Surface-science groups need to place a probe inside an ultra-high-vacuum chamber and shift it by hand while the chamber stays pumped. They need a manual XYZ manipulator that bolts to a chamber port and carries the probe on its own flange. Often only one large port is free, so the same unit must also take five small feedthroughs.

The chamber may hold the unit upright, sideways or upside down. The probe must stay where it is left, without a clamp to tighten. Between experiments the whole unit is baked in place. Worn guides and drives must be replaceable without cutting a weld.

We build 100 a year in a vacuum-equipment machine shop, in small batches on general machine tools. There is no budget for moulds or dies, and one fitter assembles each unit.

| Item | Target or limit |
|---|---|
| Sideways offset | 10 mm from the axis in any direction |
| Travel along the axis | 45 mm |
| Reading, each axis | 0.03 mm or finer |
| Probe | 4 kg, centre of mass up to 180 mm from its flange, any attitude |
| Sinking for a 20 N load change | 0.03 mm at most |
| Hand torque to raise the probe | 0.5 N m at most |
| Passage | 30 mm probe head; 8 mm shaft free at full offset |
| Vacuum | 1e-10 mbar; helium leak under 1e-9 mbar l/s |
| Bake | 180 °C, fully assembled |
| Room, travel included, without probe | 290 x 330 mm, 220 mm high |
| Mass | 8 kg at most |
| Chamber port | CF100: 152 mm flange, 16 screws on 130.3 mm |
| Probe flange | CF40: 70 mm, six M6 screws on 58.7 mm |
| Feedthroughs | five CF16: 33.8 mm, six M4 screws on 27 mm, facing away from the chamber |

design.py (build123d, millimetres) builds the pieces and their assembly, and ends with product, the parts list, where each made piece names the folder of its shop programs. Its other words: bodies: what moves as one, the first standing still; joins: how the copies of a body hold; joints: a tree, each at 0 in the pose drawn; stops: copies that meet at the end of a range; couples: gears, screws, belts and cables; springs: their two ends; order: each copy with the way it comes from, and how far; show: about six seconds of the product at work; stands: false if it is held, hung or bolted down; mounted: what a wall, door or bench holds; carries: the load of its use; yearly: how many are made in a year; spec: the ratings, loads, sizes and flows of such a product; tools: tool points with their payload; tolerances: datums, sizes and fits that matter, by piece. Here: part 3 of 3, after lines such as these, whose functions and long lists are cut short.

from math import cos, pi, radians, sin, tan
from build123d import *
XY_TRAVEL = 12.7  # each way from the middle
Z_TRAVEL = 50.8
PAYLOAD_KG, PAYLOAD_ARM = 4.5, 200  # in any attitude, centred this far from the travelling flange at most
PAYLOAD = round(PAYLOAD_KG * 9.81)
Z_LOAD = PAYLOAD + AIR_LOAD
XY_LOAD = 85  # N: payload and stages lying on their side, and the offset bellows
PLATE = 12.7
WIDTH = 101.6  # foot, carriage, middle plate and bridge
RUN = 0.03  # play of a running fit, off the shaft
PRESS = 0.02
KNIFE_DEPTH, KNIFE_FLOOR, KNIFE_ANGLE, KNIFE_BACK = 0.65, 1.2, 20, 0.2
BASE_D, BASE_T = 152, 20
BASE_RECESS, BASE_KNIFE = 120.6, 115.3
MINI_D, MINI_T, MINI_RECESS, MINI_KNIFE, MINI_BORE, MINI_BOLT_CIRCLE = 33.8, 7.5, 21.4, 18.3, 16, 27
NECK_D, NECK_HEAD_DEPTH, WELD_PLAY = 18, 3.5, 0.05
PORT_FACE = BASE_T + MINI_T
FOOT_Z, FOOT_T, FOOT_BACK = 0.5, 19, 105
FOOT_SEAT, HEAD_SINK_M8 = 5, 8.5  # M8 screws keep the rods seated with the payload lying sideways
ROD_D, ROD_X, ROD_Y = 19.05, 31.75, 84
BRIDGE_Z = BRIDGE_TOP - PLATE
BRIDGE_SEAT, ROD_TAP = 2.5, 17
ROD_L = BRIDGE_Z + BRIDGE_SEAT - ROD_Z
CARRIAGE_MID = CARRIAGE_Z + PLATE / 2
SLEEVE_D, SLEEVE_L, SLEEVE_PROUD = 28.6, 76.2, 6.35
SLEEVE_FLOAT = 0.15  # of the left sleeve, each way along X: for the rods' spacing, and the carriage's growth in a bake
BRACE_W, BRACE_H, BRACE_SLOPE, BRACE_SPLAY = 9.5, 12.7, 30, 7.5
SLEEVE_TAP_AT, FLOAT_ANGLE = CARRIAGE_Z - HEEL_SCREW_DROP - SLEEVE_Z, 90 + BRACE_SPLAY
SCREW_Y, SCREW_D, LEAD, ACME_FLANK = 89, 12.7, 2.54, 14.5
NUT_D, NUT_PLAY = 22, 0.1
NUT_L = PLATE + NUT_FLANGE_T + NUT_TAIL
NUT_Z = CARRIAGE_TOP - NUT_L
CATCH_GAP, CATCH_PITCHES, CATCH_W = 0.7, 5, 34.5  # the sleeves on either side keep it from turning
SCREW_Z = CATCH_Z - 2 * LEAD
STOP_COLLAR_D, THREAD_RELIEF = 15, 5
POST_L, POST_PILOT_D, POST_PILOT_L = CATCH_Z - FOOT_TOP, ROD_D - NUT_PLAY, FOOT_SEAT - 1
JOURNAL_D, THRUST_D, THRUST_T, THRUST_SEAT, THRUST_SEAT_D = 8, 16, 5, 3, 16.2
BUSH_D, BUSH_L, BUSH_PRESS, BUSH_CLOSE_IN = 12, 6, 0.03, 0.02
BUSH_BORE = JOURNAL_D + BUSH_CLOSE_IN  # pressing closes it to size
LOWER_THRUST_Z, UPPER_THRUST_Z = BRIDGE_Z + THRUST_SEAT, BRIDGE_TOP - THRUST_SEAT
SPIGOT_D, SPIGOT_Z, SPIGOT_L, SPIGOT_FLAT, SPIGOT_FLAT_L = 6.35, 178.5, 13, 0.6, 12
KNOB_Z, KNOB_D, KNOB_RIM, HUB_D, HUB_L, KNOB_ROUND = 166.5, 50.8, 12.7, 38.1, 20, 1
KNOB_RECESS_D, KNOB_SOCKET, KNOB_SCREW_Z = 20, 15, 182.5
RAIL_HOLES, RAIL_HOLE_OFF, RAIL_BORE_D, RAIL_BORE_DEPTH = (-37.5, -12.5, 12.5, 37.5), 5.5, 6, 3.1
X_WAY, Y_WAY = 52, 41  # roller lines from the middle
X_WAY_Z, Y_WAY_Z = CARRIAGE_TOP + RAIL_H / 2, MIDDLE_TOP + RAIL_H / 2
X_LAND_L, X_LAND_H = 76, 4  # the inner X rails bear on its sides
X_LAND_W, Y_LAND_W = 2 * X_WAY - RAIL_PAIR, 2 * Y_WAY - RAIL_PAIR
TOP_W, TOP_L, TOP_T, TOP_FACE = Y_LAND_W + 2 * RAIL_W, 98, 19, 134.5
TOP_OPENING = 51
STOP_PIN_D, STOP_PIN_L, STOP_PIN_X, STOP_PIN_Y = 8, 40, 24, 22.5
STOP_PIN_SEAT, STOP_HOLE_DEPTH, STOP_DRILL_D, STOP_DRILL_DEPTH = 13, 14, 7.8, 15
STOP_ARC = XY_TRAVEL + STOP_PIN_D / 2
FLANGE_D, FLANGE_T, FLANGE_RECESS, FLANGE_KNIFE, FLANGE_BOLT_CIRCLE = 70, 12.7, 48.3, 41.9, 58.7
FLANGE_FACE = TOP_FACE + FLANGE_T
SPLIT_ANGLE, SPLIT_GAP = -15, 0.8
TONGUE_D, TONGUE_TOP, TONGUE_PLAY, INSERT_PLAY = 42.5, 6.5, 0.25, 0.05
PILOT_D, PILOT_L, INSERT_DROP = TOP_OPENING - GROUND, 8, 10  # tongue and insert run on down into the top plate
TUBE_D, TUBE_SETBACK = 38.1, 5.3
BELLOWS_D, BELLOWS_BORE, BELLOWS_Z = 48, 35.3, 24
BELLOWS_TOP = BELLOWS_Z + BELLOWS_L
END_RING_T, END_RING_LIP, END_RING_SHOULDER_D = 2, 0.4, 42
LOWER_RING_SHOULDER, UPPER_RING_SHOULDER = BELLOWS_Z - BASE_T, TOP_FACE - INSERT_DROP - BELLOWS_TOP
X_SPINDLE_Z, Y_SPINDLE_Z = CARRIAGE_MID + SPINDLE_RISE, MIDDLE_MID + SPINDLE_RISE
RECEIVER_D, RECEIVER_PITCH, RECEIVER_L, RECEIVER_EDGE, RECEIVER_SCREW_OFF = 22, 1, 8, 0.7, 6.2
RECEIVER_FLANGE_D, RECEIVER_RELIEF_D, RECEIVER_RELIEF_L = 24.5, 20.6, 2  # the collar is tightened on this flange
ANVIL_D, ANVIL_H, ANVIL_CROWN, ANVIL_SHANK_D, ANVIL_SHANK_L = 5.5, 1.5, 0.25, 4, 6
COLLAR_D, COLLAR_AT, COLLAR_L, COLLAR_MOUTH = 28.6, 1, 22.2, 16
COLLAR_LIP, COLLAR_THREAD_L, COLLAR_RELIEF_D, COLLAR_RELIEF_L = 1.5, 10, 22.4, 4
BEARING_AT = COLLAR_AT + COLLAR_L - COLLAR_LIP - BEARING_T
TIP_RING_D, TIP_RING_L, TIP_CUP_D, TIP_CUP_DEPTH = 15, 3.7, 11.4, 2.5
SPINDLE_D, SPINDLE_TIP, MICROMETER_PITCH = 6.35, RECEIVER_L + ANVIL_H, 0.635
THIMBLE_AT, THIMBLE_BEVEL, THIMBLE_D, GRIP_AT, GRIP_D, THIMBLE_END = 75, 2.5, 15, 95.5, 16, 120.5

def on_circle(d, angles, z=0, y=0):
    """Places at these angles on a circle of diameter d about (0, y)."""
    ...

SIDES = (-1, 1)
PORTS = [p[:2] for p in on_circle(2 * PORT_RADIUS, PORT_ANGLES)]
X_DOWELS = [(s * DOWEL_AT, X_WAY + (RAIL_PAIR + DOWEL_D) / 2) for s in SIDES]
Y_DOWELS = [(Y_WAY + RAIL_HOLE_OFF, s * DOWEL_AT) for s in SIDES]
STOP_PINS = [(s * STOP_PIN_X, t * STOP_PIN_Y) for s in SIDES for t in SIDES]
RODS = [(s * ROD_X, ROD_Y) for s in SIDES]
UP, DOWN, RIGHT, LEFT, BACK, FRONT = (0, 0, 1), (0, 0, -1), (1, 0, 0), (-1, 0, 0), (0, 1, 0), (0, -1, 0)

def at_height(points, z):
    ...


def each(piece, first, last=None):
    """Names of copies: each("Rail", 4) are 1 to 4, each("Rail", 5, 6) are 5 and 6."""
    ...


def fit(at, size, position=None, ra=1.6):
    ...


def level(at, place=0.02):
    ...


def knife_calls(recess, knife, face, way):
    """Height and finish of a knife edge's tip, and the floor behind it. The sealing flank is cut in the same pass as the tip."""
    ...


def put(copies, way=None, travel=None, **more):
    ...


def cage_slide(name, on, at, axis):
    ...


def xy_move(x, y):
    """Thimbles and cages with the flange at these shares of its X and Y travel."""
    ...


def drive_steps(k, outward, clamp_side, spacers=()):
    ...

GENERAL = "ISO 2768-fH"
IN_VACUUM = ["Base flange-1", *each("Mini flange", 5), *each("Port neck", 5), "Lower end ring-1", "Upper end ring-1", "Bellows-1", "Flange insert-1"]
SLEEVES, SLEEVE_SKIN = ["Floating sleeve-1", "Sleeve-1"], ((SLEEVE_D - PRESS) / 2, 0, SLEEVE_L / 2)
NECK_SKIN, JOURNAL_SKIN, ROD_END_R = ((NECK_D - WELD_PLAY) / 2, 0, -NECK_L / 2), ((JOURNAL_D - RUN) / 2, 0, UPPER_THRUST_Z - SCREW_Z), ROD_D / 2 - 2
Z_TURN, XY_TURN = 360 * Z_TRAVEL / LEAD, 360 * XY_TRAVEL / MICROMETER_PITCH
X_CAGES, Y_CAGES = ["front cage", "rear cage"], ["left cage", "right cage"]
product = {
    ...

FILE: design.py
    "joints": [
        {"name": "z knob", "type": "hinge", "on": "frame", "moves": "lead screw", "at": (0, SCREW_Y, BRIDGE_Z + PLATE / 2), "axis": DOWN, "range": [0, Z_TURN]},
        {"name": "z axis", "type": "slide", "on": "frame", "moves": "carriage", "at": (ROD_X, ROD_Y, CARRIAGE_MID), "axis": UP, "range": [0, Z_TRAVEL]},
        # Each of X and Y has its full range with the other centred; together they stop on a circle of that radius
        {"name": "x axis", "type": "slide", "on": "carriage", "moves": "x stage", "at": (0, -X_WAY, X_WAY_Z), "axis": RIGHT, "range": [-XY_TRAVEL, XY_TRAVEL]},
        {"name": "y axis", "type": "slide", "on": "x stage", "moves": "y stage", "at": (Y_WAY, 0, Y_WAY_Z), "axis": BACK, "range": [-XY_TRAVEL, XY_TRAVEL]},
        # Each micrometer's lock ring turns too, and clamps the spindle inside the bought head
        {"name": "x thimble", "type": "hinge", "on": "x stage", "moves": "x spindle", "at": (WIDTH / 2 + BEARING_AT, 0, X_SPINDLE_Z), "axis": RIGHT, "range": [-XY_TURN, XY_TURN]},
        {"name": "y thimble", "type": "hinge", "on": "y stage", "moves": "y spindle", "at": (0, -TOP_L / 2 - BEARING_AT, Y_SPINDLE_Z), "axis": BACK, "range": [-XY_TURN, XY_TURN]},
        # The rollers carry each cage half as far as its plate; the rails' end screws lie beyond this range and only catch creep
        *[cage_slide(name, "carriage", (0, s * X_WAY, X_WAY_Z), RIGHT) for name, s in zip(X_CAGES, SIDES)],
        *[cage_slide(name, "x stage", (s * Y_WAY, 0, Y_WAY_Z), BACK) for name, s in zip(Y_CAGES, SIDES)],
    ],
    "couples": [
        {"follows": "z axis", "drive": "z knob", "ratio": LEAD / 360, "between": ["Lead nut-1", "Lead screw-1"]},
        {"follows": "x axis", "drive": "x thimble", "ratio": MICROMETER_PITCH / 360, "between": ["Micrometer sleeve-1", "Micrometer spindle-1"]},
        {"follows": "y axis", "drive": "y thimble", "ratio": MICROMETER_PITCH / 360, "between": ["Micrometer sleeve-2", "Micrometer spindle-2"]},
    ],
    "stops": [
        {"joint": "z axis", "at": 0, "between": ["Catch nut-1", "Stop post-1"]},
        {"joint": "z axis", "at": Z_TRAVEL, "between": ["Lead nut-1", "Lead screw-1"]},
        *[{"joint": joint, "at": s * XY_TRAVEL, "between": [pin, "Carriage-1"]} for joint in ("x axis", "y axis") for s, pin in zip(SIDES, ("Stop pin-1", "Stop pin-4"))],
    ],
    # The bellows is a seal, not a return spring; its upper end is edge-welded to Upper end ring-1 as its lower end is in joins
    "springs": [{"copy": "Bellows-1", "from": ["frame", (0, 0, BELLOWS_Z)], "to": ["y stage", (0, 0, BELLOWS_TOP)]}],
    "tools": [{"on": "Flange insert-1", "at": (0, 0, FLANGE_FACE), "payload_kg": PAYLOAD_KG}],
    "carries": [{"on": each("Flange half", 2), "newtons": Z_LOAD}],  # payload and air
    "stands": False,
    "mounted": ["Base flange-1"],
    "order": [
        # Vacuum weldment
        put("Base flange-1"),
        put("Foot-1", BACK, 30),
        *[put(f"{piece}-{k}", UP, 30) for k in range(1, 6) for piece in ("Mini flange", "Port neck")],
        # With the ports capped, the base's sealing face is now turned and the foot's seats are bored square to it; all is cleaned before the bellows goes in
        {"group": "top end", "steps": [put("Upper end ring-1"), put("Flange insert-1", UP, 15)]},
        {"group": "bellows", "steps": [put("Lower end ring-1"), put("Bellows-1", UP, 10), put("@top end", UP, 10)]},
        put("@bellows", UP, 30),
        # The weldment is leak-tested, and nothing is cut after this; the rods' screws are tightened once the carriage has run its stroke
        put([*each("Guide rod", 2), "Stop post-1"], UP, 15),
        put(each("Foot screw", 3), DOWN, 35),
        # The stage is built on the bench, then lowered over rods and bellows
        {"group": "y slide", "steps": [
            put("Top plate-1"), put(each("Stop pin", 4), DOWN, 20), put(each("Rail", 6, 7), DOWN, 15), put(each("Inner rail screw", 9, 16), UP, 22)]},
        {"group": "x slide", "steps": [
            put("Middle plate-1"), put(each("Rail dowel", 3, 4), UP, 16),
            put(["Rail-3", "Datum rail-1"], UP, 10), put(each("Outer rail screw", 9, 16), DOWN, 22),
            put(each("Rail", 4, 5), DOWN, 10), put(each("Inner rail screw", 8), UP, 22),
            put("Gib plate-1", LEFT, 10), put(each("Gib plate screw", 2), LEFT, 20)]},
        {"group": "stage", "steps": [
            put("Carriage-1"), put(each("Rail dowel", 2), UP, 12),
            put(each("Rail", 2), UP, 10), put(each("Outer rail screw", 8), DOWN, 22),
            put("Gib bar-1", UP, 10), put(each("Gib bar screw", 2), UP, 22),
            put("Lead nut-1", DOWN, 20), put(each("Nut flange screw", 3), DOWN, 15),
            put(SLEEVES, DOWN, 25), put(each("Brace", 2), DOWN, 20),
            *[put(screw, (s * sin(radians(BRACE_SPLAY)), -cos(radians(BRACE_SPLAY)), 0), 28) for screw, s in zip(each("Brace heel screw", 2), SIDES)],
            put(each("Brace screw", 2), DOWN, 25), put("Sleeve clamp screw-1", LEFT, 32), put("Sleeve clamp screw-2", RIGHT, 32),
            put("@x slide", UP, 20), put(each("Roller cage", 2), RIGHT, 95), put(each("X preload screw", 3), FRONT, 12),
            put("@y slide", UP, 40), put(each("Roller cage", 3, 4), FRONT, 95), put(each("Y preload screw", 3), LEFT, 10),
            *[put([f"Rail end screw-{k + turned}" for k in ends for turned in (0, 8)], way, 8)
              for ends, way in (((1, 4), RIGHT), ((2, 3), LEFT), ((5, 8), FRONT), ((6, 7), BACK))]]},
        put("Catch nut-1", UP, 15),  # stands on the stop post until the lead screw runs through it
        put("@stage", UP, 140),
        # The free bellows holds the insert above the top plate; the halves close round it there, and go down into the plate with it
        *[put(half, path=[(0, 0, INSERT_DROP), way], aside=dict.fromkeys(["Flange insert-1", "Upper end ring-1"], (0, 0, INSERT_DROP)))
          for half, way in zip(each("Flange half", 2), on_circle(40, (SPLIT_ANGLE + 90, SPLIT_ANGLE - 90)))],
        put(each("Flange screw", 6), UP, 22),
        # Z drive
        put("Lead screw-1", UP, (11 + CATCH_PITCHES) * LEAD, lead=LEAD, at=(0, SCREW_Y, NUT_Z)),
        put(["Thrust bearing-1", "Thrust shaft washer-1"], UP, 45),
        {"group": "bridge", "steps": [put("Bridge-1"), put("Screw bush-1", UP, 15)]},
        put("@bridge", UP, 45),
        put(each("Rod screw", 2), UP, 25),
        put(["Thrust bearing-2", "Thrust shaft washer-2"], UP, 35),
        put("Shim-1", UP, 30), put("Lock nut-1", UP, 30), put("Lock nut-2", UP, 30),
        put("Knob-1", UP, 30), put("Knob set screw-1", BACK, 20),
        # X and Y drives, scale
        *drive_steps(1, RIGHT, FRONT, ["Stem spacer-1"]),
        *drive_steps(2, FRONT, LEFT),
        put("Scale-1", RIGHT, 10), put(each("Scale screw", 2), RIGHT, 12),
        {"group": "pointer", "steps": [put("Pointer post-1"), put("Pointer pin-1", BACK, 5)]},
        put("@pointer", RIGHT, 10), put("Pointer screw-1", RIGHT, 16),  # the pointer is swung onto a tick with the dial at zero
    ],
    "show": [
        {"move": {"z knob": Z_TURN}, "seconds": 2},
        *[{"move": xy_move(x, y), "seconds": 0.8} for x, y, _ in (RIGHT, FRONT, LEFT, BACK)],
        {"move": {**xy_move(0, 0), "z knob": 0}, "seconds": 1.6},
    ],
    "tolerances": {
        # Every knife edge lies 0.65 +-0.04 under its face: two sizes at most, each cut in one set-up from the shoulder on which ring and knife meet
        "Base flange": {"general": GENERAL, "datums": [(BASE_D / 2 - 3, 0, 0), (BASE_RECESS / 2, 0, KNIFE_DEPTH)],
                        "features": [fit((BASE_RECESS / 2, 0, KNIFE_DEPTH), "H9", ra=0.8), *knife_calls(BASE_RECESS, BASE_KNIFE, 0, 1),
                                     *[fit(p, "H8", 0.1) for p in at_height([(TUBE_D / 2, 0), *PORTS], BASE_T / 2)]]},
        "Mini flange": {"general": GENERAL, "datums": [(MINI_RECESS / 2 - 1, 0, MINI_T - NECK_HEAD_DEPTH)],
                        "features": [level((MINI_BOLT_CIRCLE / 2, 0, MINI_T)), fit((MINI_RECESS / 2, 0, MINI_T - 2), "H8"),
                                     fit((NECK_D / 2 + WELD_PLAY, 0, 2), "H9"), fit((MINI_D / 2, 0, MINI_T / 2), "h9")]},
        "Port neck": {"general": GENERAL, "datums": [(MINI_RECESS / 2 - 1, 0, -NECK_HEAD_DEPTH), NECK_SKIN],
                      "features": [*knife_calls(MINI_RECESS, MINI_KNIFE, 0, -1), fit(NECK_SKIN, "h8"),
                                   fit(((MINI_RECESS - INSERT_PLAY) / 2, 0, 1 - NECK_HEAD_DEPTH), "h8", 0.03)]},
        "Flange half": {"general": GENERAL, "datums": [(0, FLANGE_RECESS / 2 - 1, TONGUE_TOP), (0, PILOT_D / 2, -PILOT_L / 2)],
                        "features": [*[level((0, FLANGE_D / 2 - 1, z)) for z in (0, FLANGE_T)], fit((0, PILOT_D / 2, -PILOT_L / 2), "h7"),
                                     fit((0, FLANGE_RECESS / 2, FLANGE_T - 2), "H8", 0.03)]},
        "Flange insert": {"general": GENERAL, "datums": [(FLANGE_RECESS / 2 - 1, 0, TONGUE_TOP)],
                          "features": [*knife_calls(FLANGE_RECESS, FLANGE_KNIFE, FLANGE_T, -1), fit((TUBE_D / 2, 0, 0), "H8"),
                                       *[fit(((FLANGE_RECESS - INSERT_PLAY) / 2, 0, z), "h8") for z in (1 - INSERT_DROP, TONGUE_TOP + 2)]]},
        **{name: {"general": GENERAL, "datums": [(END_RING_SHOULDER_D / 2 - 1, 0, shoulder)], "features": [fit(((TUBE_D - WELD_PLAY) / 2, 0, 2 * shoulder), "h8")]}
           for name, shoulder in (("Lower end ring", LOWER_RING_SHOULDER), ("Upper end ring", UPPER_RING_SHOULDER))},
        # Foot, carriage and bridge hold the rods' centres alike; the foot's seats are square to the base's sealing face within 0.02 in 100; the rail seats are parallel
        "Foot": {"general": GENERAL, "datums": [(ROD_X / 2, FOOT_BACK - 2, FOOT_T)],
                 "features": [*[fit(p, "H7", 0.02) for p in at_height(RODS, FOOT_T - FOOT_SEAT / 2)], *[level((x, y + ROD_END_R, FOOT_T - FOOT_SEAT)) for x, y in RODS]]},
        "Bridge": {"general": GENERAL, "datums": [(ROD_X / 2, 0, 0)],
                   "features": [*[fit((s * ROD_X, 0, BRIDGE_SEAT / 2), "H7", 0.02) for s in SIDES], fit((0, SCREW_Y - ROD_Y, PLATE / 2), "H7", 0.05),
                                *[level((s * ROD_X, ROD_END_R, BRIDGE_SEAT)) for s in SIDES]]},
        "Carriage": {"general": GENERAL, "datums": [(0, X_WAY + RAIL_HOLE_OFF, PLATE)],
                     "features": [*[fit(p, "H7", 0.02) for p in at_height(RODS + X_DOWELS, PLATE / 2)], fit((0, SCREW_Y, PLATE / 2), "H8", 0.05),
                                  *[level((0, s * (STOP_PIN_Y + STOP_ARC), PLATE / 2), 0.05) for s in SIDES],
                                  *[level((s * (STOP_PIN_X + STOP_ARC), 0, PLATE / 2), 0.05) for s in SIDES]]},
        "Sleeve": {"general": GENERAL, "datums": [SLEEVE_SKIN], "features": [fit(SLEEVE_SKIN, "h7"), fit((ROD_D / 2, 0, SLEEVE_L / 2), "H7", 0.02, 0.8)]},
        "Floating sleeve": {"general": GENERAL, "datums": [SLEEVE_SKIN], "features": [
            fit(SLEEVE_SKIN, "h7"), *[fit(p, "H7", 0.04, 0.8) for p in on_circle(ROD_D + 2 * SLEEVE_FLOAT, (FLOAT_ANGLE, FLOAT_ANGLE + 180), SLEEVE_L / 2)]]},
        "Screw bush": {"general": GENERAL, "features": [fit(((BUSH_D + BUSH_PRESS) / 2, 0, BUSH_L / 2), "js7"), fit((BUSH_BORE / 2, 0, BUSH_L / 2), "H7", ra=0.8)]},
        # The rods are ground to length in pairs; with the floors of their seats they tilt the bridge 1.6 mrad at most
        "Guide rod": {"general": GENERAL, "datums": [(ROD_END_R, 0, 0)],
                      "features": [fit(((ROD_D - RUN) / 2, 0, ROD_L / 2), "h6", ra=0.4), level((ROD_END_R, 0, ROD_L), 0.01)]},
        "Lead screw": {"general": GENERAL, "datums": [(STOP_COLLAR_D / 2 - 1, 0, LOWER_THRUST_Z - THRUST_T - SCREW_Z), JOURNAL_SKIN],
                       "features": [fit(JOURNAL_SKIN, "h7", ra=0.8), fit((0, (RUN - SPIGOT_D) / 2, KNOB_SCREW_Z - SCREW_Z), "h7", 0.03)]},
        "Knob": {"general": GENERAL, "datums": [(SPIGOT_D, 0, SPIGOT_Z - KNOB_Z)], "features": [fit((SPIGOT_D / 2, 0, KNOB_SCREW_Z - KNOB_Z), "H7")]},
        "Lead nut": {"general": GENERAL, "features": [fit(((NUT_D - NUT_PLAY) / 2, 0, NUT_L - PLATE / 2), "h9")]},
        "Stop post": {"general": GENERAL, "features": [fit((POST_PILOT_D / 2, 0, -POST_PILOT_L / 2), "h9")]},
        "Middle plate": {"general": GENERAL, "datums": [(0, X_WAY - RAIL_HOLE_OFF, 0), (0, X_LAND_W / 2, -X_LAND_H / 2)],
                         "features": [*[level((s * (Y_WAY + RAIL_HOLE_OFF), 0, PLATE)) for s in SIDES], *[fit(p, "H7", 0.02) for p in at_height(Y_DOWELS, PLATE / 2)]]},
        "Top plate": {"general": GENERAL, "datums": [(0, TOP_L / 2 - 5, TOP_T), (TOP_OPENING / 2, 0, TOP_T / 2)],
                      "features": [fit((TOP_OPENING / 2, 0, TOP_T / 2), "H7"), *[fit(p, "H7", 0.05) for p in at_height(STOP_PINS, STOP_PIN_SEAT / 2)]]},
        # Receiver, anvil, collar and tip ring keep the disc springs' room within the set of shims
        "Receiver": {"general": GENERAL, "datums": [(RECEIVER_FLANGE_D / 2 - 1, 0, COLLAR_AT)],
                     "features": [fit((ANVIL_SHANK_D / 2, 0, RECEIVER_L / 2), "H7"), level((ANVIL_D, 0, RECEIVER_L), 0.05)]},
        "Anvil": {"general": GENERAL, "features": [fit(((ANVIL_SHANK_D + PRESS) / 2, 0, -ANVIL_SHANK_L / 2), "js6", ra=0.4)]},
        "Coupling collar": {"general": GENERAL, "datums": [(RECEIVER_FLANGE_D / 2, 0, 0)],
                            "features": [level((COLLAR_MOUTH / 2 + 1, 0, COLLAR_L - COLLAR_LIP), 0.05)]},
        "Tip ring": {"general": GENERAL, "datums": [(TIP_CUP_D / 2 - 1, 0, TIP_CUP_DEPTH)], "features": [level((TIP_CUP_D / 2 - 1, 0, TIP_RING_L), 0.05)]},
    },
    "spec": {
        "size": [BASE_D / 2 + WIDTH / 2 + THIMBLE_END, TOP_L / 2 + THIMBLE_END + SCREW_Y + KNOB_D / 2, KNOB_Z + HUB_L + KNOB_RIM],
        "grams": 7000,
        "mates": [
            ["Base flange-1", "CF100 flange", (0, 0, 0), DOWN],
            ["Flange insert-1", "CF40 flange", (0, 0, FLANGE_FACE), UP],
            *[[flange, "CF16 flange", (x, y, PORT_FACE), UP] for flange, (x, y) in zip(each("Mini flange", 5), PORTS)],
        ],
        # The 1 bar, here and in flows, is the air outside against the vacuum inside
        # It is baked at rest, and holds its readings at room temperature, where the ways are preloaded
        "vacuum": IN_VACUUM, "mbar": 1e-10, "bar": 1, "bake_c": 200, "range_c": [5, 200], "celsius": [5, 200],
        # The probe's passage, then the five ports
        "flows": [
            {"of": "vacuum", "bar": 1, "in": (0, 0, 2 * KNIFE_FLOOR), "out": (0, 0, FLANGE_FACE - 2 * KNIFE_FLOOR), "bore": BELLOWS_BORE},
            *[{"of": "vacuum", "bar": 1, "in": (x, y, 2 * KNIFE_FLOOR), "out": (x, y, PORT_FACE - 2 * KNIFE_FLOOR), "bore": MINI_BORE} for x, y in PORTS],
        ],
        # It is mounted in any attitude: the payload also pulls sideways
        "loads": [{"on": "Top plate-1", "newtons": PAYLOAD, "way": way, "at": (0, 0, FLANGE_FACE + PAYLOAD_ARM)} for way in (FRONT, RIGHT)],
        "work": [
            {"drive": "z knob", "by": "hand", "out": "z axis", "travel": Z_TRAVEL, "newtons": Z_LOAD},
            {"drive": "x thimble", "by": "finger", "out": "x axis", "travel": 2 * XY_TRAVEL, "newtons": XY_LOAD},
            {"drive": "y thimble", "by": "finger", "out": "y axis", "travel": 2 * XY_TRAVEL, "newtons": XY_LOAD},
        ],
    },
}
